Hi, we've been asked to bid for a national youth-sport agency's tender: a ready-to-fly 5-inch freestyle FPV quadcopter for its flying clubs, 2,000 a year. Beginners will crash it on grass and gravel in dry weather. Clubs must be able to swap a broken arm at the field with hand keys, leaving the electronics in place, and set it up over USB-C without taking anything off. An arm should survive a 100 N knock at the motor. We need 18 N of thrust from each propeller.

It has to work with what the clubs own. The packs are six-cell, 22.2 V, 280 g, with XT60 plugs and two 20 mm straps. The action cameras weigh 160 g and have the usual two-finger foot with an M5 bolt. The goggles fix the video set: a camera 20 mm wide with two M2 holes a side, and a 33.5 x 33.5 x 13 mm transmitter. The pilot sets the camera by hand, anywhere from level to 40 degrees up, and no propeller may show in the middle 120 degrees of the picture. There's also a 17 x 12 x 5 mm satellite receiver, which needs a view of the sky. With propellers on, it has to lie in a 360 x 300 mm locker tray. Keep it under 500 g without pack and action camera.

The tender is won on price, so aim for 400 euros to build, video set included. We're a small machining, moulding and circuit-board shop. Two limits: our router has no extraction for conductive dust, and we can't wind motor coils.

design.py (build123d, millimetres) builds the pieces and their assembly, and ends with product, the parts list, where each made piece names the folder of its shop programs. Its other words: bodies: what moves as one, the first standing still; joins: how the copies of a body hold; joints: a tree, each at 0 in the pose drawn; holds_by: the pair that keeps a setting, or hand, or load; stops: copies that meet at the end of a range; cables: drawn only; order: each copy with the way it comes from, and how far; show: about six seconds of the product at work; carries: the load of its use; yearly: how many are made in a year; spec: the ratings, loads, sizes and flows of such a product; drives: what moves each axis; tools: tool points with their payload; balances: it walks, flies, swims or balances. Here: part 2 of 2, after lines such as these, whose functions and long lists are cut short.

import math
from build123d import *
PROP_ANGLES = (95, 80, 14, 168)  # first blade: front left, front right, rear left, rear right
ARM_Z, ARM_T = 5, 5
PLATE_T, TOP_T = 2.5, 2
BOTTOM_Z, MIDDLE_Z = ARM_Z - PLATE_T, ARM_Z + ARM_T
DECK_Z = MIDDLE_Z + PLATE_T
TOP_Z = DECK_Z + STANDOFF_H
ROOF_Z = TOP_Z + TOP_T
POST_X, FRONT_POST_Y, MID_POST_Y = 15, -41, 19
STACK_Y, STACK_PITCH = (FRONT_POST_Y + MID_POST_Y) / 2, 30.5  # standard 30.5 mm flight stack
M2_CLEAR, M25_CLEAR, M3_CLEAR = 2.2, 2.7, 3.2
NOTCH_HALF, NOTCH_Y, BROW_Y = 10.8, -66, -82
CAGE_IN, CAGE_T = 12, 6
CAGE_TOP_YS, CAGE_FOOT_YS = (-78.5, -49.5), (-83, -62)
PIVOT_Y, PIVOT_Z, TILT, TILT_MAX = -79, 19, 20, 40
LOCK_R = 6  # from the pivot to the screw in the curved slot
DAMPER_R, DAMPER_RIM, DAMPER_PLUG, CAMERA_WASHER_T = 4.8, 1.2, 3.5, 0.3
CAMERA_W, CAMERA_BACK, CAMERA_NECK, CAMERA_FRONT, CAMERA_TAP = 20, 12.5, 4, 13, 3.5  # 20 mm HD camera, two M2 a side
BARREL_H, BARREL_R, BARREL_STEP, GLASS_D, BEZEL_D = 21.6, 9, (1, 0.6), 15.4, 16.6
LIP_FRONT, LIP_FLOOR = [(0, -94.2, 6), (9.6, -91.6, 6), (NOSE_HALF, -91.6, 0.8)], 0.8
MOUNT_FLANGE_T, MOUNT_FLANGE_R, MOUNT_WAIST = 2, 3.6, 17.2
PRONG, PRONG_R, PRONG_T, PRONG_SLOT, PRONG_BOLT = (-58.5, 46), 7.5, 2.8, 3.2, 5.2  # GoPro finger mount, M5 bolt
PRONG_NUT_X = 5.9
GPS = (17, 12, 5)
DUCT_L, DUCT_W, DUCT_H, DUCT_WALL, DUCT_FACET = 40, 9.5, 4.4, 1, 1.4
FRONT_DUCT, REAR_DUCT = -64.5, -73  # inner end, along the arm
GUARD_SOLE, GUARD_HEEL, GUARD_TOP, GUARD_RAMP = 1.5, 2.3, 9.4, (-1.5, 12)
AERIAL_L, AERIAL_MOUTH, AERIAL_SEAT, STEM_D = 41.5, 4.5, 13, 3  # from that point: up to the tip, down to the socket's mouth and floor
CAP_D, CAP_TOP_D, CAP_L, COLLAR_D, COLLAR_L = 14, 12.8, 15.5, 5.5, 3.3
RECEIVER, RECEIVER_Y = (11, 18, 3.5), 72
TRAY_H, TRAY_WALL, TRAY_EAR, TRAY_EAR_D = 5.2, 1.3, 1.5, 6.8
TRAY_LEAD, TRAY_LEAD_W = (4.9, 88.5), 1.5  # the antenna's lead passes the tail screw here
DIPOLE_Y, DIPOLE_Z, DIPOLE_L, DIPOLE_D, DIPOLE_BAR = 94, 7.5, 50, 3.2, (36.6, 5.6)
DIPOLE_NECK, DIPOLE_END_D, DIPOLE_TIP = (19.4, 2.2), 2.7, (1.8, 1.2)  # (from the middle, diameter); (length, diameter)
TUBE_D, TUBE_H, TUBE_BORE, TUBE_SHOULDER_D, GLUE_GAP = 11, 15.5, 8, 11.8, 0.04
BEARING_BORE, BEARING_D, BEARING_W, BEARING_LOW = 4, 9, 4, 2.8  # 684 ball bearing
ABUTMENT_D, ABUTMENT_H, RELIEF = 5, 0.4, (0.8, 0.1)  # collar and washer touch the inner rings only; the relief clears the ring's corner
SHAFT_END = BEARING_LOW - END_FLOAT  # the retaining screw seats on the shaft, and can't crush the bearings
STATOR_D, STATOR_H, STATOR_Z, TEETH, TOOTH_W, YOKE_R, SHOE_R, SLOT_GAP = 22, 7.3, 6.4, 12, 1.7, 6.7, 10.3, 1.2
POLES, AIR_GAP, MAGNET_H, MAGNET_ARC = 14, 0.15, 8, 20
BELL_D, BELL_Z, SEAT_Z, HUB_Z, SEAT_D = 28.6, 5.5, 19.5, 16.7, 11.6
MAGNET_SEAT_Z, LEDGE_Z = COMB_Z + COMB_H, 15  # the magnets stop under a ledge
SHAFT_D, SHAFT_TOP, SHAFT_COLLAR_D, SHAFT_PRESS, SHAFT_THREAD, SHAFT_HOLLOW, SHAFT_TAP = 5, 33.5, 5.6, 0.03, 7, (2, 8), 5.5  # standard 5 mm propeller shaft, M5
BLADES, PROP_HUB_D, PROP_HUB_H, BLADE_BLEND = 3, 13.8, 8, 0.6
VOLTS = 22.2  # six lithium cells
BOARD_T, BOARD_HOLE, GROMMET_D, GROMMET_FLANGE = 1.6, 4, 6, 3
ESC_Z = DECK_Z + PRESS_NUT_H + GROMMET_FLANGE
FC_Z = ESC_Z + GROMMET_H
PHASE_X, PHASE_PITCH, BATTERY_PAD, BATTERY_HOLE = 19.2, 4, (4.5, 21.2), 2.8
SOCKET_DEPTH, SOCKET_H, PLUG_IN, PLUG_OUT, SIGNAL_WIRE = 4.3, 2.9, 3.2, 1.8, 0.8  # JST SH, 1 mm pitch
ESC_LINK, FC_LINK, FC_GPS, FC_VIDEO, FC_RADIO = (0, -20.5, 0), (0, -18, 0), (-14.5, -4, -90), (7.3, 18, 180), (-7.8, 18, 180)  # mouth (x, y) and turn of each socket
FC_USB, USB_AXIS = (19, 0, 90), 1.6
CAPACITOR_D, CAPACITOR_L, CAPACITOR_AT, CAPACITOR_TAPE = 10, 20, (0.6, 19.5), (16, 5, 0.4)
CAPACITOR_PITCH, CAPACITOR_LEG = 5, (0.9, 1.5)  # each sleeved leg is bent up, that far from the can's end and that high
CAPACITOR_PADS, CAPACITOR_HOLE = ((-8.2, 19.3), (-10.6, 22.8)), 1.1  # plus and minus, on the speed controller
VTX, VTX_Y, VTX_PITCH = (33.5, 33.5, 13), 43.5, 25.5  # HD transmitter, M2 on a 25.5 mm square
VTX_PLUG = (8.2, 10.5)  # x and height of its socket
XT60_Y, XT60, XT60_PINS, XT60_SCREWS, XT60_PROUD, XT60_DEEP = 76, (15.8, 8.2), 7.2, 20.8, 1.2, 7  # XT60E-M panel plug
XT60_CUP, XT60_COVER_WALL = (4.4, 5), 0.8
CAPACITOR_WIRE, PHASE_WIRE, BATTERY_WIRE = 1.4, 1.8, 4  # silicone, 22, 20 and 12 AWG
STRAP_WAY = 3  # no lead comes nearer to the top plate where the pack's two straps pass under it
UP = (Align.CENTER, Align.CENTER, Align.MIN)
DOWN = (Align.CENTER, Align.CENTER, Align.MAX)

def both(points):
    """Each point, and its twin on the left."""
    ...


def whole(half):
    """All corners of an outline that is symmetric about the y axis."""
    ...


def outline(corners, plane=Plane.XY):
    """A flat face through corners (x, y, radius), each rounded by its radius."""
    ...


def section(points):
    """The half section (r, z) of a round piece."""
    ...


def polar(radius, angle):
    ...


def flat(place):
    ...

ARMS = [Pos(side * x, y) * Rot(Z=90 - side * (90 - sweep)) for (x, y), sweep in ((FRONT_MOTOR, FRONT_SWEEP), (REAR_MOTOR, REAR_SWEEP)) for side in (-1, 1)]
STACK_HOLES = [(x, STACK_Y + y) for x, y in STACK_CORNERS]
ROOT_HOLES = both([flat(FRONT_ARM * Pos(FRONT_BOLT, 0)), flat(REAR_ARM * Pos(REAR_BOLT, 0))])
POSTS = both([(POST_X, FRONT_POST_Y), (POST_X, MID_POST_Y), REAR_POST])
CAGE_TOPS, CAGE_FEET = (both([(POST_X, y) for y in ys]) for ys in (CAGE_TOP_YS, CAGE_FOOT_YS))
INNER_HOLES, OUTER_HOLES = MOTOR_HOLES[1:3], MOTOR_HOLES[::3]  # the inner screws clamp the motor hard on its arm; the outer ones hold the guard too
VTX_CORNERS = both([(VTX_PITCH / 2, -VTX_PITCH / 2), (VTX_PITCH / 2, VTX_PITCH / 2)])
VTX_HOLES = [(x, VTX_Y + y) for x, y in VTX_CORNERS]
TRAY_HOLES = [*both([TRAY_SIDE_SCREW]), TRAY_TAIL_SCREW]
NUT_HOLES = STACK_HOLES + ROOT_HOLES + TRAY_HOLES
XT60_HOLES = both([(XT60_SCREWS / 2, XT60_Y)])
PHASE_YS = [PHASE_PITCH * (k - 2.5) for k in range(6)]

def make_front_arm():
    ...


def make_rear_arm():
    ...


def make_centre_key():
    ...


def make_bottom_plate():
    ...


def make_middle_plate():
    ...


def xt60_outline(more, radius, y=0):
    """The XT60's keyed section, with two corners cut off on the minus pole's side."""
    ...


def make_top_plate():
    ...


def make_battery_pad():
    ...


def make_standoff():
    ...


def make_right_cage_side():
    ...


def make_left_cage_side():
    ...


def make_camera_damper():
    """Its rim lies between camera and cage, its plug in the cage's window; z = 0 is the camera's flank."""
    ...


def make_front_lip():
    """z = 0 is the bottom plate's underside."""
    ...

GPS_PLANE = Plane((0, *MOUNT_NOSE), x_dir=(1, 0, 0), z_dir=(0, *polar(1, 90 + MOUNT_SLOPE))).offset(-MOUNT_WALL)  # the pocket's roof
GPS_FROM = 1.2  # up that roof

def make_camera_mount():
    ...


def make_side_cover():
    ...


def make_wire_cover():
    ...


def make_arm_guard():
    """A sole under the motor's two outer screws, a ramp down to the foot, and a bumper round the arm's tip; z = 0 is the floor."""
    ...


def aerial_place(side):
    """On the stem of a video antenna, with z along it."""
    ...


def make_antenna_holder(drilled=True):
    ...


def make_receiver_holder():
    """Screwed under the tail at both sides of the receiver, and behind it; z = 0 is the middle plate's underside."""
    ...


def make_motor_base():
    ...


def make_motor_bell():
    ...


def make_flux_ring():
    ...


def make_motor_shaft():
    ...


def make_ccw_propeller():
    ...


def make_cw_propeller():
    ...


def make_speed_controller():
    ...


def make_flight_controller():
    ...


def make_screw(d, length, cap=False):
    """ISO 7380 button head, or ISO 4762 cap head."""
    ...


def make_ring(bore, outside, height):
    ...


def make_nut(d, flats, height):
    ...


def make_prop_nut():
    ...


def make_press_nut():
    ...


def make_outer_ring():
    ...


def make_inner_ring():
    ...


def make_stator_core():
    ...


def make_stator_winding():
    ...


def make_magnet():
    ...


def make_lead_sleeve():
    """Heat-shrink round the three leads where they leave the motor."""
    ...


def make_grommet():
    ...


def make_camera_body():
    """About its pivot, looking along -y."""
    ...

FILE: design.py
def make_camera_lens():
    with BuildPart() as lens:
        with BuildSketch():
            with BuildLine():
                rim, apex = (GLASS_D / 2, 0.7 - CAMERA_FRONT), (0, -CAMERA_FRONT - 0.3)
                Polyline(apex, (0, 1.5 - CAMERA_FRONT), (GLASS_D / 2, 1.5 - CAMERA_FRONT), rim)
                TangentArc(apex, rim, tangent=(1, 0))
            make_face()
        revolve(axis=Axis.Y)
    return lens.part


def make_transmitter():
    w, l, h = VTX
    with BuildPart() as unit:
        with BuildSketch():
            RectangleRounded(w, l, 2.5)
        extrude(amount=h)
        with Locations((0, 3, h)), GridLocations(2.6, 0, 11, 1):
            Box(1.2, l - 10, 2, mode=Mode.SUBTRACT)  # cooling fins
        with Locations((VTX_PLUG[0], -l / 2, VTX_PLUG[1])):
            Box(6 + 0.8, 2 * PLUG_IN, SOCKET_H - 0.9, mode=Mode.SUBTRACT)
        with Locations(*[Pos(x, y) * Rot(X=180) for x, y in VTX_CORNERS]):
            Hole(1, 3.5)
    return unit.part


def make_video_antenna():
    base, r = AERIAL_L - CAP_L, CAP_D / 2
    with BuildPart() as aerial:
        revolve(section([(0, -AERIAL_SEAT), (STEM_D / 2, -AERIAL_SEAT), (STEM_D / 2, base - COLLAR_L), (COLLAR_D / 2 - 0.4, base - COLLAR_L), (COLLAR_D / 2, base - COLLAR_L + 0.5), (COLLAR_D / 2, base),
                         (r - 1, base), (r - 0.2, base + 1), (r, base + 3.2), (r - 0.3, base + 3.4), (r, base + 3.6), (CAP_TOP_D / 2, AERIAL_L - 0.7), (CAP_TOP_D / 2 - 0.7, AERIAL_L), (0, AERIAL_L)]), Axis.Z)
        with Locations((0, 0, base + 5.5)), PolarLocations(r + 0.55, 6, 15), Locations(Rot(Y=-3)):
            Cylinder(1, CAP_L, align=UP, mode=Mode.SUBTRACT)  # grip flutes
    return aerial.part


def make_dipole():
    (neck, neck_d), (tip, tip_d), end = DIPOLE_NECK, DIPOLE_TIP, DIPOLE_L / 2
    half = [(DIPOLE_BAR[0] / 2 + 0.2, DIPOLE_D / 2, 0), (neck, neck_d / 2, 0), (neck + 1, DIPOLE_END_D / 2, 0), (end - tip, DIPOLE_END_D / 2, 2), (end, tip_d / 2, 0.5), (end, 0, 0)]
    with BuildPart() as dipole:
        revolve(outline(whole(half)), Axis.X)
    return dipole.part


def make_receiver():
    with BuildPart() as receiver:
        Box(*RECEIVER, align=UP)
        fillet(receiver.edges().filter_by(Axis.Y), 0.8)
    return receiver.part


def make_satellite_module():
    w, l, h = GPS
    with BuildPart() as module:
        Box(w, l, 2.5, align=DOWN)  # ceramic patch
        with Locations((0, 0, -2.5)):
            Box(w - 2, l - 1, h - 2.5, align=DOWN)  # receiver under its shield
    return module.part


def make_xt60_housing():
    """z = 0 is the top plate's underside."""
    top = TOP_T + XT60_PROUD
    with BuildPart() as housing:
        extrude(outline(xt60_outline(0, 1), Plane.XY.offset(-XT60_DEEP)), XT60_DEEP + top)
        with BuildSketch():
            RectangleRounded(XT60_SCREWS + 6, XT60[1], 3)
        extrude(amount=-3.5)
        extrude(outline(xt60_outline(-0.8, 0.4), Plane.XY.offset(top)), -7.5, mode=Mode.SUBTRACT)
        with GridLocations(XT60_SCREWS, 0, 2, 1):
            Hole(2.5 / 2)
        with GridLocations(XT60_PINS, 0, 2, 1):
            Hole(3.6 / 2)
    return housing.part


def make_xt60_pin():
    top, cup, floor = TOP_T + XT60_PROUD - 0.4, XT60_CUP[0] / 2, -XT60_DEEP - XT60_CUP[1]
    with BuildPart() as pin:
        revolve(section([(0, floor), (cup, floor), (cup, -XT60_DEEP), (1.8, -XT60_DEEP), (1.8, top - 0.8), (1.1, top), (0, top)]), Axis.Z)
        with Locations((0, 0, top)), PolarLocations(0, 2, 45, 180):
            Box(4, 0.4, 10, mode=Mode.SUBTRACT)
    return pin.part


def make_xt60_cover():
    """Walls each solder cup in, but for its lead's way to the front; z = 0 is the housing's underside."""
    cup, depth = XT60_CUP[0] + 0.2, XT60_CUP[1] + 0.1
    with BuildPart() as cover:
        extrude(outline(xt60_outline(0, 1)), -depth - XT60_COVER_WALL)
        with BuildSketch(), Locations(*both([(XT60_PINS / 2, -XT60[1] / 2)])):
            SlotCenterToCenter(XT60[1], cup, rotation=90)
        extrude(amount=-depth, mode=Mode.SUBTRACT)
        split(bisect_by=Plane((0, XT60[1] / 2, 0.6 - depth), z_dir=(0, -1, 1)), keep=Keep.TOP)  # the antennas' leads pass here
    return cover.part


def capacitor_legs():
    """The middle of each leg's upright part: plus, then minus."""
    return [(-CAPACITOR_L / 2 - CAPACITOR_LEG[0], side * CAPACITOR_PITCH / 2, 0) for side in (-1, 1)]


def make_capacitor():
    """About the middle of its can; each leg is spliced to a flexible lead under heat-shrink."""
    out, high = CAPACITOR_LEG
    with BuildPart() as capacitor:
        Cylinder(CAPACITOR_D / 2, CAPACITOR_L, rotation=(0, 90, 0))
        fillet(capacitor.edges().filter_by(GeomType.CIRCLE), 0.6)
        with Locations(*capacitor_legs()):
            Cylinder(0.5, out + 0.2, rotation=(0, 90, 0), align=UP)
            Cylinder(CAPACITOR_WIRE / 2 + 0.1, 2 * high)
    return capacitor.part


def make_capacitor_tape():
    with BuildPart() as tape:
        Box(*CAPACITOR_TAPE, align=UP)
    return tape.part


def make_socket(ways):
    """A side-entry socket on z = 0, its mouth at y = 0 facing -y."""
    with BuildPart() as socket:
        Box(ways + 2, SOCKET_DEPTH, SOCKET_H, align=(Align.CENTER, Align.MIN, Align.MIN))
        with Locations((0, 0, SOCKET_H / 2)):
            Box(ways + 0.8, 2 * PLUG_IN, SOCKET_H - 0.9, mode=Mode.SUBTRACT)
    return socket.part


def make_plug(ways):
    with BuildPart() as plug:
        with Locations((0, 0, SOCKET_H / 2)):
            Box(ways + 0.84, PLUG_IN, SOCKET_H - 0.9, align=(Align.CENTER, Align.MIN, Align.CENTER))
            Box(ways + 2, PLUG_OUT, SOCKET_H - 0.3, align=(Align.CENTER, Align.MAX, Align.CENTER))
            with GridLocations(1, 0, ways, 1):
                Box(SIGNAL_WIRE, 2 * PLUG_IN, SIGNAL_WIRE + 0.2, mode=Mode.SUBTRACT)  # a cavity for each crimped contact
    return plug.part


def make_usb_socket():
    with BuildPart() as socket:
        for wall, depth, mode in ((0, 7.3, Mode.ADD), (0.3, 6.2, Mode.SUBTRACT)):
            with BuildSketch(Plane.XZ), Locations((0, USB_AXIS)):
                RectangleRounded(8.9 - 2 * wall, 3.2 - 2 * wall, 1.3 - wall)
            extrude(amount=-depth, mode=mode)
        with Locations((0, 4, USB_AXIS)):
            Box(6.6, 5, 0.7)
    return socket.part


# ================================================================ Places

MOTORS = [place * Pos(Z=MIDDLE_Z) for place in ARMS]
ROTORS = [Pos(*flat(place), MIDDLE_Z) * Rot(Z=angle) for place, angle in zip(ARMS, PROP_ANGLES)]
BEARING_ZS = (BEARING_LOW, TUBE_H - BEARING_W)
DUCTS = (FRONT_DUCT, FRONT_DUCT, REAR_DUCT, REAR_DUCT)
CAMERA = Pos(0, PIVOT_Y, PIVOT_Z) * Rot(X=-TILT)
CAMERA_SEATS = [CAMERA * Pos(side * (CAGE_IN + DAMPER_PLUG), y) * Rot(Y=side * 90) for y in (0, LOCK_R) for side in (-1, 1)]
ESC, FC = Pos(0, STACK_Y, ESC_Z), Pos(0, STACK_Y, FC_Z)
OVER = Rot(X=180)


def on_board(place, spot):
    return place * Pos(spot[0], spot[1], BOARD_T) * Rot(Z=spot[2])


LINK_SOCKETS = [on_board(ESC, ESC_LINK), on_board(FC, FC_LINK)]
SMALL_SOCKETS = [on_board(FC, FC_GPS), on_board(FC, FC_RADIO)]
VIDEO_SOCKETS = [on_board(FC, FC_VIDEO), Pos(VTX_PLUG[0], VTX_Y - VTX[1] / 2, DECK_Z + VTX_PLUG[1] - SOCKET_H / 2)]
GPS_PLACE = GPS_PLANE.location * Pos(0, GPS_FROM + GPS[1] / 2)
RECEIVER_PLACE = Pos(0, RECEIVER_Y, MIDDLE_Z - RECEIVER[2] - 0.3)
CAPACITOR = Pos(*CAPACITOR_AT, DECK_Z + CAPACITOR_TAPE[2] + CAPACITOR_D / 2)
WASHER_T = 0.5

if __name__ == "__main__":
    front_arm, rear_arm, guard, duct, cover = make_front_arm(), make_rear_arm(), make_arm_guard(), make_wire_cover(), make_side_cover()
    base, bell, flux_ring, shaft, magnet = make_motor_base(), make_motor_bell(), make_flux_ring(), make_motor_shaft(), make_magnet()
    core, winding, sleeve, outer_ring, inner_ring = make_stator_core(), make_stator_winding(), make_lead_sleeve(), make_outer_ring(), make_inner_ring()
    cw, ccw, prop_nut, standoff, damper, aerial = make_cw_propeller(), make_ccw_propeller(), make_prop_nut(), make_standoff(), make_camera_damper(), make_video_antenna()
    m3x6, m3x8, m3x10, m3x12, m3x30, m25x5 = make_screw(3, 6), make_screw(3, 8), make_screw(3, 10), make_screw(3, 12), make_screw(3, 30), make_screw(2.5, 5)
    m2x5, m2x8, washer, shim = make_screw(2, 5, True), make_screw(2, 8, True), make_ring(3.2, 7, WASHER_T), make_ring(M25_CLEAR, ABUTMENT_D, WASHER_T)
    press_nut, stack_nut, grommet, pin = make_press_nut(), make_nut(3, 5.5, 2.4), make_grommet(), make_xt60_pin()
    camera_washer = make_ring(M2_CLEAR, 5, CAMERA_WASHER_T)
    sockets, plugs = {ways: make_socket(ways) for ways in (4, 6, 8)}, {ways: make_plug(ways) for ways in (4, 6, 8)}
    assembly = Compound(children=[
        Pos(Z=BOTTOM_Z) * make_bottom_plate(),  # Bottom plate-1
        Pos(Z=MIDDLE_Z) * make_middle_plate(),  # Middle plate-1
        Pos(Z=TOP_Z) * make_top_plate(),  # Top plate-1
        Pos(Z=ARM_Z) * make_centre_key(),  # Centre key-1
        MOTORS[0] * OVER * front_arm,  # Front arm-1
        ARMS[1] * Pos(Z=ARM_Z) * front_arm,  # Front arm-2
        MOTORS[2] * OVER * rear_arm,  # Rear arm-1
        ARMS[3] * Pos(Z=ARM_Z) * rear_arm,  # Rear arm-2
        *[Pos(x, y, DECK_Z) * press_nut for x, y in NUT_HOLES],  # Press nut
        *[Pos(x, y, BOTTOM_Z) * OVER * m3x30 for x, y in STACK_HOLES],  # Stack screw
        *[Pos(x, y, BOTTOM_Z) * OVER * m3x12 for x, y in ROOT_HOLES],  # Arm screw
        *[Pos(x, y, DECK_Z) * standoff for x, y in POSTS],  # Standoff
        *[Pos(x, y, MIDDLE_Z) * OVER * m3x8 for x, y in POSTS],  # Deck screw
        *[Pos(x, y, ROOF_Z) * m3x8 for x, y in POSTS],  # Top screw
        Pos(Z=ROOF_Z) * make_battery_pad(),  # Battery pad-1
        Pos(-POST_X, 0) * make_left_cage_side(),  # Left cage side-1
        Pos(POST_X, 0) * make_right_cage_side(),  # Right cage side-1
        *[Pos(x, y, BOTTOM_Z - LIP_FLOOR * (y == CAGE_FOOT_YS[0])) * OVER * m3x8 for x, y in CAGE_FEET],  # Cage screw
        Pos(Z=BOTTOM_Z) * make_front_lip(),  # Front lip-1
        *[Plane((side * CAMERA_W / 2, PIVOT_Y, PIVOT_Z), (0, *polar(1, -TILT_MAX / 2)), (side, 0, 0)).location * damper for side in (-1, 1)],  # Camera damper
        CAMERA * make_camera_body(),  # Camera body-1
        CAMERA * make_camera_lens(),  # Camera lens-1
        *[place * camera_washer for place in CAMERA_SEATS],  # Camera washer
        *[place * Pos(Z=CAMERA_WASHER_T) * m2x8 for place in CAMERA_SEATS],  # Camera screw
        Pos() * make_camera_mount(),  # Camera mount-1
        *[Pos(x, y, ROOF_Z + MOUNT_FLANGE_T) * washer for x, y in CAGE_TOPS],  # Mount washer
        *[Pos(x, y, ROOF_Z + MOUNT_FLANGE_T + WASHER_T) * m3x10 for x, y in CAGE_TOPS],  # Mount screw
        Plane.YZ.location * Pos(*PRONG, PRONG_NUT_X) * make_nut(5, 8, 4.7),  # Mount nut-1
        GPS_PLACE * make_satellite_module(),  # Satellite module-1
        *[Pos(0, STACK_Y, DECK_Z) * Rot(Z=turn) * cover for turn in (180, 0)],  # Side cover
        *[place * guard for place in ARMS],  # Arm guard
        *[place * Pos(x, 0) * duct for place, x in zip(MOTORS, DUCTS)],  # Wire cover
        *[place * base for place in MOTORS],  # Motor base
        *[place * Pos(x, y, ARM_Z) * OVER * m3x8 for place in ARMS for x, y in INNER_HOLES],  # Motor screw
        *[place * Pos(x, y, ARM_Z - GUARD_SOLE) * OVER * m3x10 for place in ARMS for x, y in OUTER_HOLES],  # Guard screw
        *[place * core for place in MOTORS],  # Stator core
        *[place * winding for place in MOTORS],  # Stator winding
        *[place * sleeve for place in MOTORS],  # Lead sleeve
        *[place * Pos(Z=z) * outer_ring for place in MOTORS for z in BEARING_ZS],  # Bearing outer ring
        *[place * Pos(Z=z) * inner_ring for place in ROTORS for z in BEARING_ZS],  # Bearing inner ring
        *[place * shaft for place in ROTORS],  # Motor shaft
        *[place * bell for place in ROTORS],  # Motor bell
        *[place * Pos(Z=BELL_Z) * flux_ring for place in ROTORS],  # Flux ring
        *[place * Rot(Z=360 * k / POLES - MAGNET_ARC / 2) * Pos(Z=MAGNET_SEAT_Z - MAGNET_H) * magnet for place in ROTORS for k in range(POLES)],  # Magnet
        *[place * Pos(Z=SHAFT_END - WASHER_T) * shim for place in ROTORS],  # Shaft washer
        *[place * Pos(Z=SHAFT_END - WASHER_T) * OVER * m25x5 for place in ROTORS],  # Shaft screw
        *[ROTORS[k] * Pos(Z=SEAT_Z) * cw for k in (0, 3)],  # CW propeller
        *[ROTORS[k] * Pos(Z=SEAT_Z) * ccw for k in (1, 2)],  # CCW propeller
        *[place * Pos(Z=SEAT_Z + PROP_HUB_H) * prop_nut for place in ROTORS],  # Prop nut
        ESC * make_speed_controller(),  # Speed controller-1
        FC * make_flight_controller(),  # Flight controller-1
        *[Pos(x, y, z - GROMMET_FLANGE) * grommet for z in (ESC_Z, FC_Z) for x, y in STACK_HOLES],  # Grommet
        *[Pos(x, y, FC_Z + BOARD_T + GROMMET_FLANGE) * stack_nut for x, y in STACK_HOLES],  # Stack nut
        CAPACITOR * make_capacitor(),  # Capacitor-1
        Pos(*CAPACITOR_AT, DECK_Z) * make_capacitor_tape(),  # Capacitor tape-1
        on_board(FC, FC_USB) * make_usb_socket(),  # USB socket-1
        *[place * sockets[8] for place in LINK_SOCKETS],  # Link socket
        *[place * plugs[8] for place in LINK_SOCKETS],  # Link plug
        *[place * sockets[4] for place in SMALL_SOCKETS],  # Serial socket
        *[place * plugs[4] for place in SMALL_SOCKETS],  # Serial plug
        VIDEO_SOCKETS[0] * sockets[6],  # Video socket-1
        *[place * plugs[6] for place in VIDEO_SOCKETS],  # Video plug
        Pos(0, VTX_Y, DECK_Z) * make_transmitter(),  # Video transmitter-1
        *[Pos(x, y, MIDDLE_Z) * OVER * m2x5 for x, y in VTX_HOLES],  # Transmitter screw
        Pos() * make_antenna_holder(),  # Antenna holder-1
        *[aerial_place(side) * aerial for side in (-1, 1)],  # Video antenna
        Pos(Z=MIDDLE_Z) * make_receiver_holder(),  # Receiver holder-1
        *[Pos(x, y, MIDDLE_Z - TRAY_EAR) * OVER * m3x6 for x, y in TRAY_HOLES],  # Holder screw
        RECEIVER_PLACE * make_receiver(),  # Radio receiver-1
        Pos(0, DIPOLE_Y, DIPOLE_Z) * make_dipole(),  # Radio antenna-1
        Pos(0, XT60_Y, TOP_Z) * make_xt60_housing(),  # XT60 housing-1
        *[Pos(side * XT60_PINS / 2, XT60_Y, TOP_Z) * pin for side in (-1, 1)],  # XT60 pin
        Pos(0, XT60_Y, TOP_Z - XT60_DEEP) * make_xt60_cover(),  # XT60 cover-1
        *[Pos(x, y, ROOF_Z) * m25x5 for x, y in XT60_HOLES],  # XT60 screw
    ])


# ================================================================ Product

def made(folder, material, finish, **more):
    return {"folder": folder, "material": material, "finish": finish, **more}


def unit(name, material, finish, grams, **more):
    return {"bought": name, "material": material, "finish": finish, "grams": grams, **more}


def thread(d, pitch, start, end, male=False):
    return {"male": male, "d": d, "pitch": pitch, "from": list(start), "to": list(end)}


def copies(name, *numbers):
    return [f"{name}-{n}" for n in numbers]


def each(name, count, k=0):
    """The copies of the k-th set of count."""
    return copies(name, *range(k * count + 1, (k + 1) * count + 1))


CARBON, PHENOLIC = "carbon fibre epoxy", "phenolic laminate"  # the carbon pieces come cut from outside
CARBON_LOOK, SOFT_LOOK, SMOKE = "#2e2f32 plastic", "#1d1d20 plastic", "#6a655f plastic"
STATOR = "wound outrunner motor stator 2207.3, 12 teeth of 0.2 mm laminations, 1960 KV, 25.2 V 46 A"
HD_CAMERA = "HD FPV camera, 20 mm, with coaxial lead"
BATTERY_PLUG = "XT60E-M panel plug, 60 A, with two M2.5 brass inserts and a snap-on terminal cover"
PIECES = {
    "Bottom plate": made("bottom_plate", CARBON, CARBON_LOOK),
    "Middle plate": made("middle_plate", CARBON, CARBON_LOOK),
    "Top plate": made("top_plate", PHENOLIC, "#45464a plastic"),
    "Centre key": made("centre_key", CARBON, CARBON_LOOK),
    "Front arm": made("front_arm", CARBON, CARBON_LOOK),
    "Rear arm": made("rear_arm", CARBON, CARBON_LOOK),
    "Standoff": made("standoff", "aluminium 6061-T6", "black anodised"),
    "Left cage side": made("left_cage_side", "aluminium 7075-T6", "black anodised"),
    "Right cage side": made("right_cage_side", "aluminium 7075-T6", "black anodised"),
    "Camera damper": made("camera_damper", "silicone", "black rubber"),
    "Front lip": made("front_lip", "TPU", SOFT_LOOK),
    "Camera mount": made("camera_mount", "TPU", SOFT_LOOK),
    "Side cover": made("side_cover", "TPU", SOFT_LOOK),
    "Arm guard": made("arm_guard", "TPU", SOFT_LOOK),
    "Antenna holder": made("antenna_holder", "TPU", SOFT_LOOK),
    "Receiver holder": made("receiver_holder", "TPU", SOFT_LOOK),
    "Wire cover": made("wire_cover", "PC", "#85837e plastic"),
    "Battery pad": made("battery_pad", "rubber EPDM", "#f3f5f9 plastic"),
    "CW propeller": made("cw_propeller", "PC", SMOKE),
    "CCW propeller": made("ccw_propeller", "PC", SMOKE),
    "Motor base": made("motor_base", "aluminium 7075-T6", "#596064 anodised"),
    "Motor bell": made("motor_bell", "aluminium 7075-T6", "#596064 anodised"),
    "Flux ring": made("flux_ring", "mild steel S235", "nickel"),
    "Motor shaft": made("motor_shaft", "stainless steel 420", "stainless steel", threads=[
        thread(5, 0.8, (0, 0, SHAFT_TOP - SHAFT_THREAD), (0, 0, SHAFT_TOP), True), thread(2.5, 0.45, (0, 0, SHAFT_END), (0, 0, SHAFT_END + SHAFT_TAP))]),
    "Speed controller": made("speed_controller", "FR4", "black plastic"),
    "Flight controller": made("flight_controller", "FR4", "black plastic"),
    "Stator core": unit(STATOR, "electrical steel", "#3f5a48 paint", 10),
    "Stator winding": unit(STATOR, "enamelled copper wire", "copper", 6.5),
    "Magnet": unit("arc magnet N52SH, 8 x 4 x 1", "neodymium", "nickel", 0.24),
    "Lead sleeve": unit("heat-shrink sleeve 6 x 9", "polyolefin", "black rubber", 0.1),
    "Bearing outer ring": {"bought": "BEARING 684"},
    "Bearing inner ring": {"bought": "BEARING 684"},
    "Prop nut": unit("flanged nylon-insert lock nut M5, low", "steel", "zinc steel", 1.6, threads=[thread(5, 0.8, (0, 0, 0), (0, 0, 6))]),
    "Press nut": {"bought": "CLINCH M3", "finish": "blackened steel"},
    "Stack screw": {"bought": "ISO7380 M3x30", "finish": "stainless steel"},
    "Arm screw": {"bought": "ISO7380 M3x12", "finish": "stainless steel"},
    **{name: {"bought": "ISO7380 M3x10", "finish": "stainless steel"} for name in ("Guard screw", "Mount screw")},
    **{name: {"bought": "ISO7380 M3x8", "finish": "stainless steel"} for name in ("Motor screw", "Deck screw", "Top screw", "Cage screw")},
    "Holder screw": {"bought": "ISO7380 M3x6", "finish": "stainless steel"},
    **{name: {"bought": "ISO7380 M2.5x5", "finish": "stainless steel"} for name in ("Shaft screw", "XT60 screw")},
    "Camera screw": {"bought": "ISO4762 M2x8"},
    "Camera washer": {"bought": "ISO7089 M2", "finish": "blackened steel"},
    "Transmitter screw": {"bought": "ISO4762 M2x5"},
    "Mount washer": {"bought": "ISO7089 M3"},
    "Shaft washer": unit("small washer DIN 433 for M2.5, 2.7 x 5 x 0.5", "steel", "zinc steel", 0.05),
    "Mount nut": {"bought": "ISO4032 M5", "finish": "blackened steel"},
    "Stack nut": unit("nylon hexagon nut M3", "PA6", "black plastic", 0.06, threads=[thread(3, 0.5, (0, 0, 0), (0, 0, 2.4))]),
    "Grommet": unit("flight stack damping grommet M3, for a 4 mm hole", "silicone", "black rubber", 0.15),
    "Camera body": unit(HD_CAMERA, "aluminium", "#242427 paint", 14, threads=[
        thread(2, 0.4, (side * CAMERA_W / 2, y, 0), (side * (CAMERA_W / 2 - CAMERA_TAP), y, 0)) for side in (-1, 1) for y in (0, LOCK_R)]),
    "Camera lens": unit(HD_CAMERA, "glass", "#07080c plastic", 2),
    "Video transmitter": unit("HD video transmitter 33.5 x 33.5, 7.4 to 26.4 V, 12 V 0.9 A", "aluminium", "dark grey paint", 16, threads=[thread(2, 0.4, (x, y, 0), (x, y, 3.5)) for x, y in VTX_CORNERS]),
    "Video antenna": unit("5.8 GHz video antenna with U.FL lead", "ABS", "#303134 plastic", 2.1),
    "Satellite module": unit("M10 satellite receiver with patch antenna 17 x 12, 5 V", "ceramic", "tan plastic", 2.6),
    "Radio receiver": unit("2.4 GHz radio receiver, sleeved, 5 V", "FR4", "black plastic", 0.9),
    "Radio antenna": unit("2.4 GHz T antenna with U.FL lead", "PVC", "black plastic", 1),
    "XT60 housing": unit(BATTERY_PLUG, "PA6", "black plastic", 1.8, threads=[thread(2.5, 0.45, (x, 0, 0), (x, 0, -3.5)) for x, _ in XT60_HOLES]),
    "XT60 pin": unit(BATTERY_PLUG, "brass", "gold", 1.2),
    "XT60 cover": unit(BATTERY_PLUG, "PA6", "black plastic", 0.4),

    "Capacitor": unit("electrolytic capacitor 1000 uF 35 V, low ESR, 10 x 20", "aluminium", "black plastic", 2.8),
    "Capacitor tape": unit("double-sided foam tape 0.4 thick, 16 x 5", "foam", "dark grey rubber", 0.03),
    "USB socket": unit("USB-C receptacle, 16 pins", "stainless steel", "stainless steel", 0.6),
    **{f"{name} {end}": unit(f"JST SH {end}, {ways} ways", "PA6", "white plastic", 0.03 * ways) for name, ways in (("Link", 8), ("Video", 6), ("Serial", 4)) for end in ("socket", "plug")},
}

ROTOR_NAMES = ("front left rotor", "front right rotor", "rear left rotor", "rear right rotor")
PROPS = ("CW propeller-1", "CCW propeller-1", "CCW propeller-2", "CW propeller-2")
ARM_COPIES = ("Front arm-1", "Front arm-2", "Rear arm-1", "Rear arm-2")
SPINS = (-1, 1, 1, -1)


def rotor_copies(k):
    singles = ("Motor shaft", "Motor bell", "Flux ring", "Shaft washer", "Shaft screw", "Prop nut")
    return [*[f"{name}-{k + 1}" for name in singles], *each("Magnet", POLES, k), *each("Bearing inner ring", 2, k), PROPS[k]]


def motor_joins(k):
    n = k + 1
    return [[f"Stator core-{n}", f"Motor base-{n}", "glue"], [f"Motor shaft-{n}", f"Motor bell-{n}", "press"], [f"Flux ring-{n}", f"Motor bell-{n}", "press"],
            *[[name, f"Flux ring-{n}", "glue"] for name in each("Magnet", POLES, k)], *[[name, f"Motor base-{n}", "press"] for name in each("Bearing outer ring", 2, k)],
            [f"Shaft screw-{n}", f"Motor shaft-{n}", "glue"],  # thread lock
            [f"Wire cover-{n}", ARM_COPIES[k], "glue"]]  # adhesive tape


JOINS = [
    *[join for k in range(4) for join in motor_joins(k)],
    *[[name, "Middle plate-1", "press"] for name in each("Press nut", len(NUT_HOLES))],
    ["Battery pad-1", "Top plate-1", "glue"], *[["Capacitor tape-1", name, "glue"] for name in ("Middle plate-1", "Capacitor-1")],
    *[[name, "Camera body-1", "glue"] for name in each("Camera screw", 4)],  # a locking patch on each thread, which lets the squeeze be set again
    ["Camera damper-1", "Left cage side-1", "press"], ["Camera damper-2", "Right cage side-1", "press"],
    ["Mount nut-1", "Camera mount-1", "press"], ["Satellite module-1", "Camera mount-1", "clamp"],
    *[[name, "Antenna holder-1", "press"] for name in each("Video antenna", 2)], *[[name, "Receiver holder-1", "clamp"] for name in ("Radio antenna-1", "Radio receiver-1")],
    *[[name, "XT60 housing-1", "press"] for name in each("XT60 pin", 2)],  # as bought
    ["Link socket-1", "Speed controller-1", "solder"],
    *[[name, "Flight controller-1", "solder"] for name in ("Link socket-2", "Serial socket-1", "Serial socket-2", "Video socket-1", "USB socket-1")],
    # The plugs hold by their own friction lock, and pull out by hand
    *[[f"{name} plug-{n}", f"{name} socket-{n}", "press"] for name, n in (("Link", 1), ("Link", 2), ("Serial", 1), ("Serial", 2), ("Video", 1))],
    ["Video plug-2", "Video transmitter-1", "press"],
]


def at(place, x=0, y=0, z=0):
    return (place * Pos(x, y, z)).position


def cable(d, colour, corners, first="frame"):
    """A lead along straight runs between corners, bent round each at a little over three diameters; its first run moves with the body named."""
    points = [Vector(corner) for corner in corners]
    ways = [(b - a).normalized() for a, b in zip(points, points[1:])]
    stations = [(points[0], ways[0])]
    for corner, before, after in zip(points[1:], ways, ways[1:]):
        reach = 3.1 * d * math.tan(math.radians(before.get_angle(after)) / 2)
        stations += [(corner - before * reach, before), (corner + after * reach, after)]
    stations.append((points[-1], ways[-1]))
    return {"d": d, "finish": f"{colour} plastic", "through": [["frame" if k > 1 else first, list(point), list(way)] for k, (point, way) in enumerate(stations)]}


def phase_lead(k, lane):
    """From a winding, through sleeve and wire cover, to its pad; lane 0 runs nearest the stack."""
    side, end, pitch = (-1, 1)[k % 2], (-1, 1)[k // 2], PHASE_WIRE + 0.1
    arm_place, across, height, pad_z = MOTORS[k | 1], end * (1 - lane) * pitch, DUCT_H / 2, ESC_Z + BOARD_T + PHASE_WIRE / 2 + 0.1
    x, pad_y = PHASE_X + 0.2 + lane * (pitch - 0.05), STACK_Y + end * PHASE_YS[5 - lane]
    turn = (22 + 1.5 * lane, -35.4 + 1.9 * lane, 16.8) if end < 0 else (20.6 + 1.7 * lane, 12.8 - 0.9 * lane, 18.6)
    corners = [at(arm_place, -7.8, across, 4.1), at(arm_place, -11.6, across, height), at(arm_place, DUCTS[k] - 1.8, across, height), turn, (x, STACK_Y + end * (16 - 0.7 * lane), pad_z)]
    corners += [(x, STACK_Y + end * (11 - lane), pad_z)] * (lane > 0) + [(PHASE_X + 0.2, pad_y, pad_z)]
    return cable(PHASE_WIRE, "black", [(side * p.X, p.Y, p.Z) for p in map(Vector, corners)])


def battery_lead(side):
    """Up from its pad and over the capacitor, then beside its twin and under the strap's way to the plug."""
    x, y, high = side * (BATTERY_WIRE / 2 + 0.2), STACK_Y + BATTERY_PAD[1], TOP_Z - STRAP_WAY - BATTERY_WIRE / 2 - 0.5
    cup = (side * XT60_PINS / 2, XT60_Y - XT60_CUP[0] / 2, TOP_Z - XT60_DEEP - XT60_CUP[1] + BATTERY_WIRE / 2)
    return cable(BATTERY_WIRE, "red" if side < 0 else "black", [(side * BATTERY_PAD[0], y, ESC_Z + BOARD_T), (x, y + 7, high), (x, XT60_Y - 21, high), cup])


def capacitor_lead(k):
    """An arch from a leg to its hole, which lets the board float on its grommets."""
    leg, (x, y) = at(CAPACITOR, *capacitor_legs()[k][:2], CAPACITOR_LEG[1]), CAPACITOR_PADS[k]
    high = leg.Z + 4.6 + 2.2 * k
    return cable(CAPACITOR_WIRE, ("red", "black")[k], [leg, (leg.X, leg.Y, high), (x, STACK_Y + y, high), (x, STACK_Y + y, ESC_Z + BOARD_T)])


def contact(socket, n, depth=PLUG_IN):
    return at(socket, n, depth, SOCKET_H / 2)


def loom(socket, colours, route):
    """A wire from each contact of a plug; route gives its further corners, from its place in the row and where it leaves the plug."""
    row = [n - (len(colours) - 1) / 2 for n in range(len(colours))]
    return [cable(SIGNAL_WIRE, colour, [contact(socket, n), *route(n, contact(socket, n, -PLUG_OUT))]) for colour, n in zip(colours, row)]


#   Battery, 22.2 V (25.2 V full), 35 A lasting and up to 185 A in bursts of a few seconds: XT60 plug, two 12 AWG leads, speed controller.
#     Two 26 V suppressors and the capacitor, on two 22 AWG leads, take the surges of switching and braking.
#   Motors: each has its own bridge of six 40 V, 1.4 milliohm MOSFETs and its own controller on the speed controller, and three 20 AWG leads (46 A peak).
#     The bridges also brake, and three comparators a motor read the rotor's angle from back-EMF against a star point: there is no brake and no encoder.
#   Link, eight wires: battery voltage (0.6 A drawn, on a 1 A contact), ground, current signal, telemetry and four throttle lines to the flight controller.
#   12 V, 0.9 A drawn on a 1 A contact, from the flight controller: transmitter, by six wires with two serial lines; it feeds the camera by the coaxial lead.
#   5 V, 0.15 A drawn, from the flight controller: radio receiver and satellite module, by four wires each.
#   3.3 V, 0.6 A at most, on the flight controller: processor, gyro, barometer and log memory.
#   The pack is the pilot's and has no fuse; a shunt and a divider give the controller its current and voltage, to hold it to 35 A after a burst and to warn.
#   There is no stop button: a radio switch or the failsafe disarms the bridges, and pulling the XT60 plug isolates.
UNDER_ROOF, FC_WIRES_Z, COAX_X, COAX_Z = TOP_Z - 1.1, FC_Z + BOARD_T + SOCKET_H / 2, -10, TOP_Z - STRAP_WAY - 1.2
SERIAL = ("red", "black", "white", "yellow")
VIDEO_TWIST, TWIST_PITCH = ((14.5, 27.5, 60), (19, 26.5, 120)), 1.2  # y, z and turn of the video lead over the capacitor; its wires' spacing there
CABLES = [
    *[phase_lead(k, lane) for k in range(4) for lane in range(3)],
    battery_lead(-1), battery_lead(1), capacitor_lead(0), capacitor_lead(1),
    *loom(LINK_SOCKETS[0], ("red", "black", "yellow", "green", *["white"] * 4), lambda n, p: [(n, p.Y - 3.5, p.Z), (n, p.Y - 3.5, FC_WIRES_Z), contact(LINK_SOCKETS[1], n)]),
    *loom(VIDEO_SOCKETS[0], ("red", "black", "white", "grey", "brown", "yellow"), lambda n, p: [  # the plugs face each other: half a twist joins pin 1 to pin 1
        (p.X, p.Y + 1, p.Z), *[at(Pos(VTX_PLUG[0], y, z) * Rot(Y=turn), -n * TWIST_PITCH) for y, z, turn in VIDEO_TWIST],
        contact(VIDEO_SOCKETS[1], n, -PLUG_OUT - 1), contact(VIDEO_SOCKETS[1], n)]),
    *loom(SMALL_SOCKETS[0], SERIAL, lambda n, p: [
        (p.X - 3.6 + 0.7 * n, p.Y, p.Z), (p.X - 3.6 + 0.7 * n, -33 + 0.6 * n, p.Z - 0.9 * n), (-7 - n, -33 + 0.6 * n, p.Z - 0.9 * n),  # low, and round the stack screw
        (-7 - n, -46, p.Z + 2), (-3 - n, -60, UNDER_ROOF), (-3 - n, NOTCH_Y - 2.5, UNDER_ROOF), at(GPS_PLACE, -3 - n, 4, -GPS[2])]),
    *loom(SMALL_SOCKETS[1], SERIAL, lambda n, p: [
        (p.X, 11, p.Z), (p.X + 1.2, MID_POST_Y + 5, p.Z - 1.2), (p.X + 1.2, VTX_Y + 19.5, p.Z - 1.2), (-n, RECEIVER_Y - 5, DECK_Z + 3), at(RECEIVER_PLACE, -n, -5, RECEIVER[2])]),
    cable(1.8, "black", [at(CAMERA, 0, CAMERA_BACK), at(CAMERA, 0, CAMERA_BACK + 5), (10, -49, 12), (2, -46, COAX_Z),  # a loose bow, for the whole tilt
                         (COAX_X, 8, COAX_Z), (COAX_X, MID_POST_Y + 3, COAX_Z), (COAX_X, VTX_Y - VTX[1] / 2 + 2, DECK_Z + VTX[2])], "camera"),
    *[cable(1.1, "black", [at(aerial_place(side), z=-AERIAL_SEAT), at(aerial_place(side), z=-AERIAL_SEAT - 8), (side * 6, 68, 16), (side * 6, VTX_Y + VTX[1] / 2, 16)]) for side in (-1, 1)],
    cable(1.1, "black", [(TRAY_LEAD[0], RECEIVER_Y + RECEIVER[1] / 2, DIPOLE_Z + 0.3), (*TRAY_LEAD, DIPOLE_Z + 0.3), (1.4, DIPOLE_Y - DIPOLE_D / 2, DIPOLE_Z + 0.3)]),
]

ABOVE, BELOW = (0, 0, 1), (0, 0, -1)


def put(names, way=ABOVE, travel=40):
    return {"put": [names] if isinstance(names, str) else list(names), "from": list(way), "travel": travel}


def group(name, first, *steps):
    return {"group": name, "steps": [{"put": [first] if isinstance(first, str) else first}, *steps]}


def motor_steps(k):
    """The ring is pressed onto the comb, and each magnet is bonded with its end in a pocket. The cured rotor is spun and balanced in two planes
    to 15 mg, with epoxy putty on the ledge and in the ring's mouth; the putty differs from rotor to rotor and is not drawn"""
    n, rings = k + 1, list(zip(each("Bearing outer ring", 2, k), each("Bearing inner ring", 2, k)))
    return [
        group(f"rotor {n}", f"Motor bell-{n}", put(f"Motor shaft-{n}", BELOW), put(f"Flux ring-{n}", BELOW), put(each("Magnet", POLES, k), BELOW)),
        group(f"motor {n}", f"Motor base-{n}", put(rings[0], BELOW), put(rings[1]), put([f"Stator core-{n}", f"Stator winding-{n}"]),
              put(f"@rotor {n}"), put(f"Shaft washer-{n}", BELOW), put(f"Shaft screw-{n}", BELOW)),
    ]


def plugged(name, socket):
    return put(name, at(socket, y=-1) - at(socket), 4)


def grommet_steps(k):
    return put(each("Grommet", 4, k), ABOVE, 10)


# The frame's and the motors' screws go in with medium thread lock. Leads are threaded and soldered as their pieces go on; neither is listed
ORDER = [
    *[step for k in range(4) for step in motor_steps(k)],
    group("receiver", "Receiver holder-1", put("Radio receiver-1"), put("Radio antenna-1")),
    group("deck", "Middle plate-1", put(each("Press nut", len(NUT_HOLES))), put(each("Standoff", 6)), put(each("Deck screw", 6), BELOW),
          put("@receiver", BELOW), put(each("Holder screw", 3), BELOW), put("Video transmitter-1"), put(each("Transmitter screw", 4), BELOW), plugged("Video plug-2", VIDEO_SOCKETS[1])),
    group("speed controller", "Speed controller-1", put("Link socket-1"), grommet_steps(0), plugged("Link plug-1", LINK_SOCKETS[0])),
    group("flight controller", "Flight controller-1", put(["Link socket-2", "Serial socket-1", "Serial socket-2", "Video socket-1", "USB socket-1"]), grommet_steps(1)),
    group("camera", ["Camera body-1", "Camera lens-1"]),
    group("left cheek", "Left cage side-1", put("Camera damper-1", (1, 0, 0))),
    group("right cheek", "Right cage side-1", put("Camera damper-2", (-1, 0, 0))),
    group("nose", "@camera", put("@left cheek", (-1, 0, 0)), put("@right cheek", (1, 0, 0)),
          *[put(copies(name, *numbers), (side, 0, 0)) for side, numbers in ((-1, (1, 3)), (1, (2, 4))) for name in ("Camera washer", "Camera screw")]),
    group("plug", ["XT60 housing-1", "XT60 pin-1", "XT60 pin-2", "XT60 cover-1"]),
    group("lid", "Top plate-1", put("@plug", BELOW), put(each("XT60 screw", 2)), put("Battery pad-1")),
    group("mount", "Camera mount-1", put("Mount nut-1", (1, 0, 0)), put("Satellite module-1", BELOW)),
    # The arms lie on the open bottom plate, on a jig's pins, and the key between their butts; only then do the deck and the screws close the clamp
    {"put": ["Bottom plate-1"]}, put(ARM_COPIES), put("Centre key-1"), put("@deck"), put(each("Arm screw", 4), BELOW), put(each("Stack screw", 4), BELOW),
    *[put(f"@motor {n}") for n in range(1, 5)], put(each("Motor screw", 8), BELOW), put(each("Arm guard", 4), BELOW), put(each("Guard screw", 8), BELOW),
    *[put(f"Lead sleeve-{k + 1}", at(place, -1) - at(place), 12) for k, place in enumerate(MOTORS)], put(each("Wire cover", 4)),
    put("Capacitor tape-1"), put("Capacitor-1"), put("@speed controller"), put("@flight controller"), put(each("Stack nut", 4)),
    plugged("Link plug-2", LINK_SOCKETS[1]), plugged("Serial plug-1", SMALL_SOCKETS[0]), plugged("Serial plug-2", SMALL_SOCKETS[1]), plugged("Video plug-1", VIDEO_SOCKETS[0]),
    put("@nose"), put("Front lip-1", (0, -1, 0), 15), put(each("Cage screw", 4), BELOW),
    put(each("Side cover", 2)), put("Antenna holder-1"),
    *[put(f"Video antenna-{n}", at(aerial_place(side), z=1) - at(aerial_place(side)), 20) for n, side in ((1, -1), (2, 1))],
    put("@lid"), put(each("Top screw", 6)), put("@mount"), put(each("Mount washer", 4)), put(each("Mount screw", 4)),
    put(PROPS), put(each("Prop nut", 4)),
]


def flown(turns, seconds, **more):
    return {"move": {**{name: 360 * spin * n for name, spin, n in zip(ROTOR_NAMES, SPINS, turns)}, **more}, "seconds": seconds, "steady": True}


THRUST = 18  # newtons from each propeller at full throttle
product = {
    "name": "5-inch freestyle FPV quadcopter",
    "yearly": 2000,
    "pieces": PIECES,
    "bodies": {"frame": ["Bottom plate-1"], **{name: rotor_copies(k) for k, name in enumerate(ROTOR_NAMES)}, "camera": ["Camera body-1", "Camera lens-1", *each("Camera washer", 4), *each("Camera screw", 4)]},
    "joins": JOINS,
    "joints": [
        *[{"name": name, "type": "hinge", "on": "frame", "moves": name, "at": list(at(place, z=STATOR_Z)), "axis": [0, 0, 1]} for name, place in zip(ROTOR_NAMES, MOTORS)],
        {"name": "camera tilt", "type": "hinge", "on": "frame", "moves": "camera", "at": [0, PIVOT_Y, PIVOT_Z], "axis": [-1, 0, 0], "range": [-TILT, TILT_MAX - TILT],
         "holds_by": ["Camera washer-2", "Camera damper-2"]},
    ],
    "stops": [{"joint": "camera tilt", "at": angle, "between": ["Camera screw-4", "Camera damper-2"]} for angle in (-TILT, TILT_MAX - TILT)],
    "drives": [{"joint": name, "by": [f"Stator core-{k + 1}", f"Magnet-{k * POLES + 1}"], "rated": 0.1, "peak": 0.21, "speed": 180000, "brake": False} for k, name in enumerate(ROTOR_NAMES)],
    "tools": [{"on": "Camera mount-1", "at": [0, *PRONG], "payload_kg": 0.16}],
    "balances": True,  # it flies
    "cables": CABLES,
    "order": ORDER,
    "carries": [{"on": ["Battery pad-1"], "newtons": 28}],  # a 280 g pack at full thrust
    "show": [
        {"move": {"camera tilt": -TILT}, "seconds": 0.6}, {"move": {"camera tilt": TILT_MAX - TILT}, "seconds": 0.8}, flown((0.5, 0.5, 0.5, 0.5), 0.8, **{"camera tilt": 0}),
        flown((3, 3, 3, 3), 1.2), flown((4.5, 4.5, 5.5, 5.5), 1), flown((7, 6, 8, 7), 1), flown((9, 9, 11, 9), 1.2),
    ],
    "spec": {
        "grams": 468,
        "volts": VOLTS,
        "loads": [{"on": f"Motor base-{n}", "newtons": THRUST, "way": [0, 0, 1]} for n in range(1, 5)],
    },
}
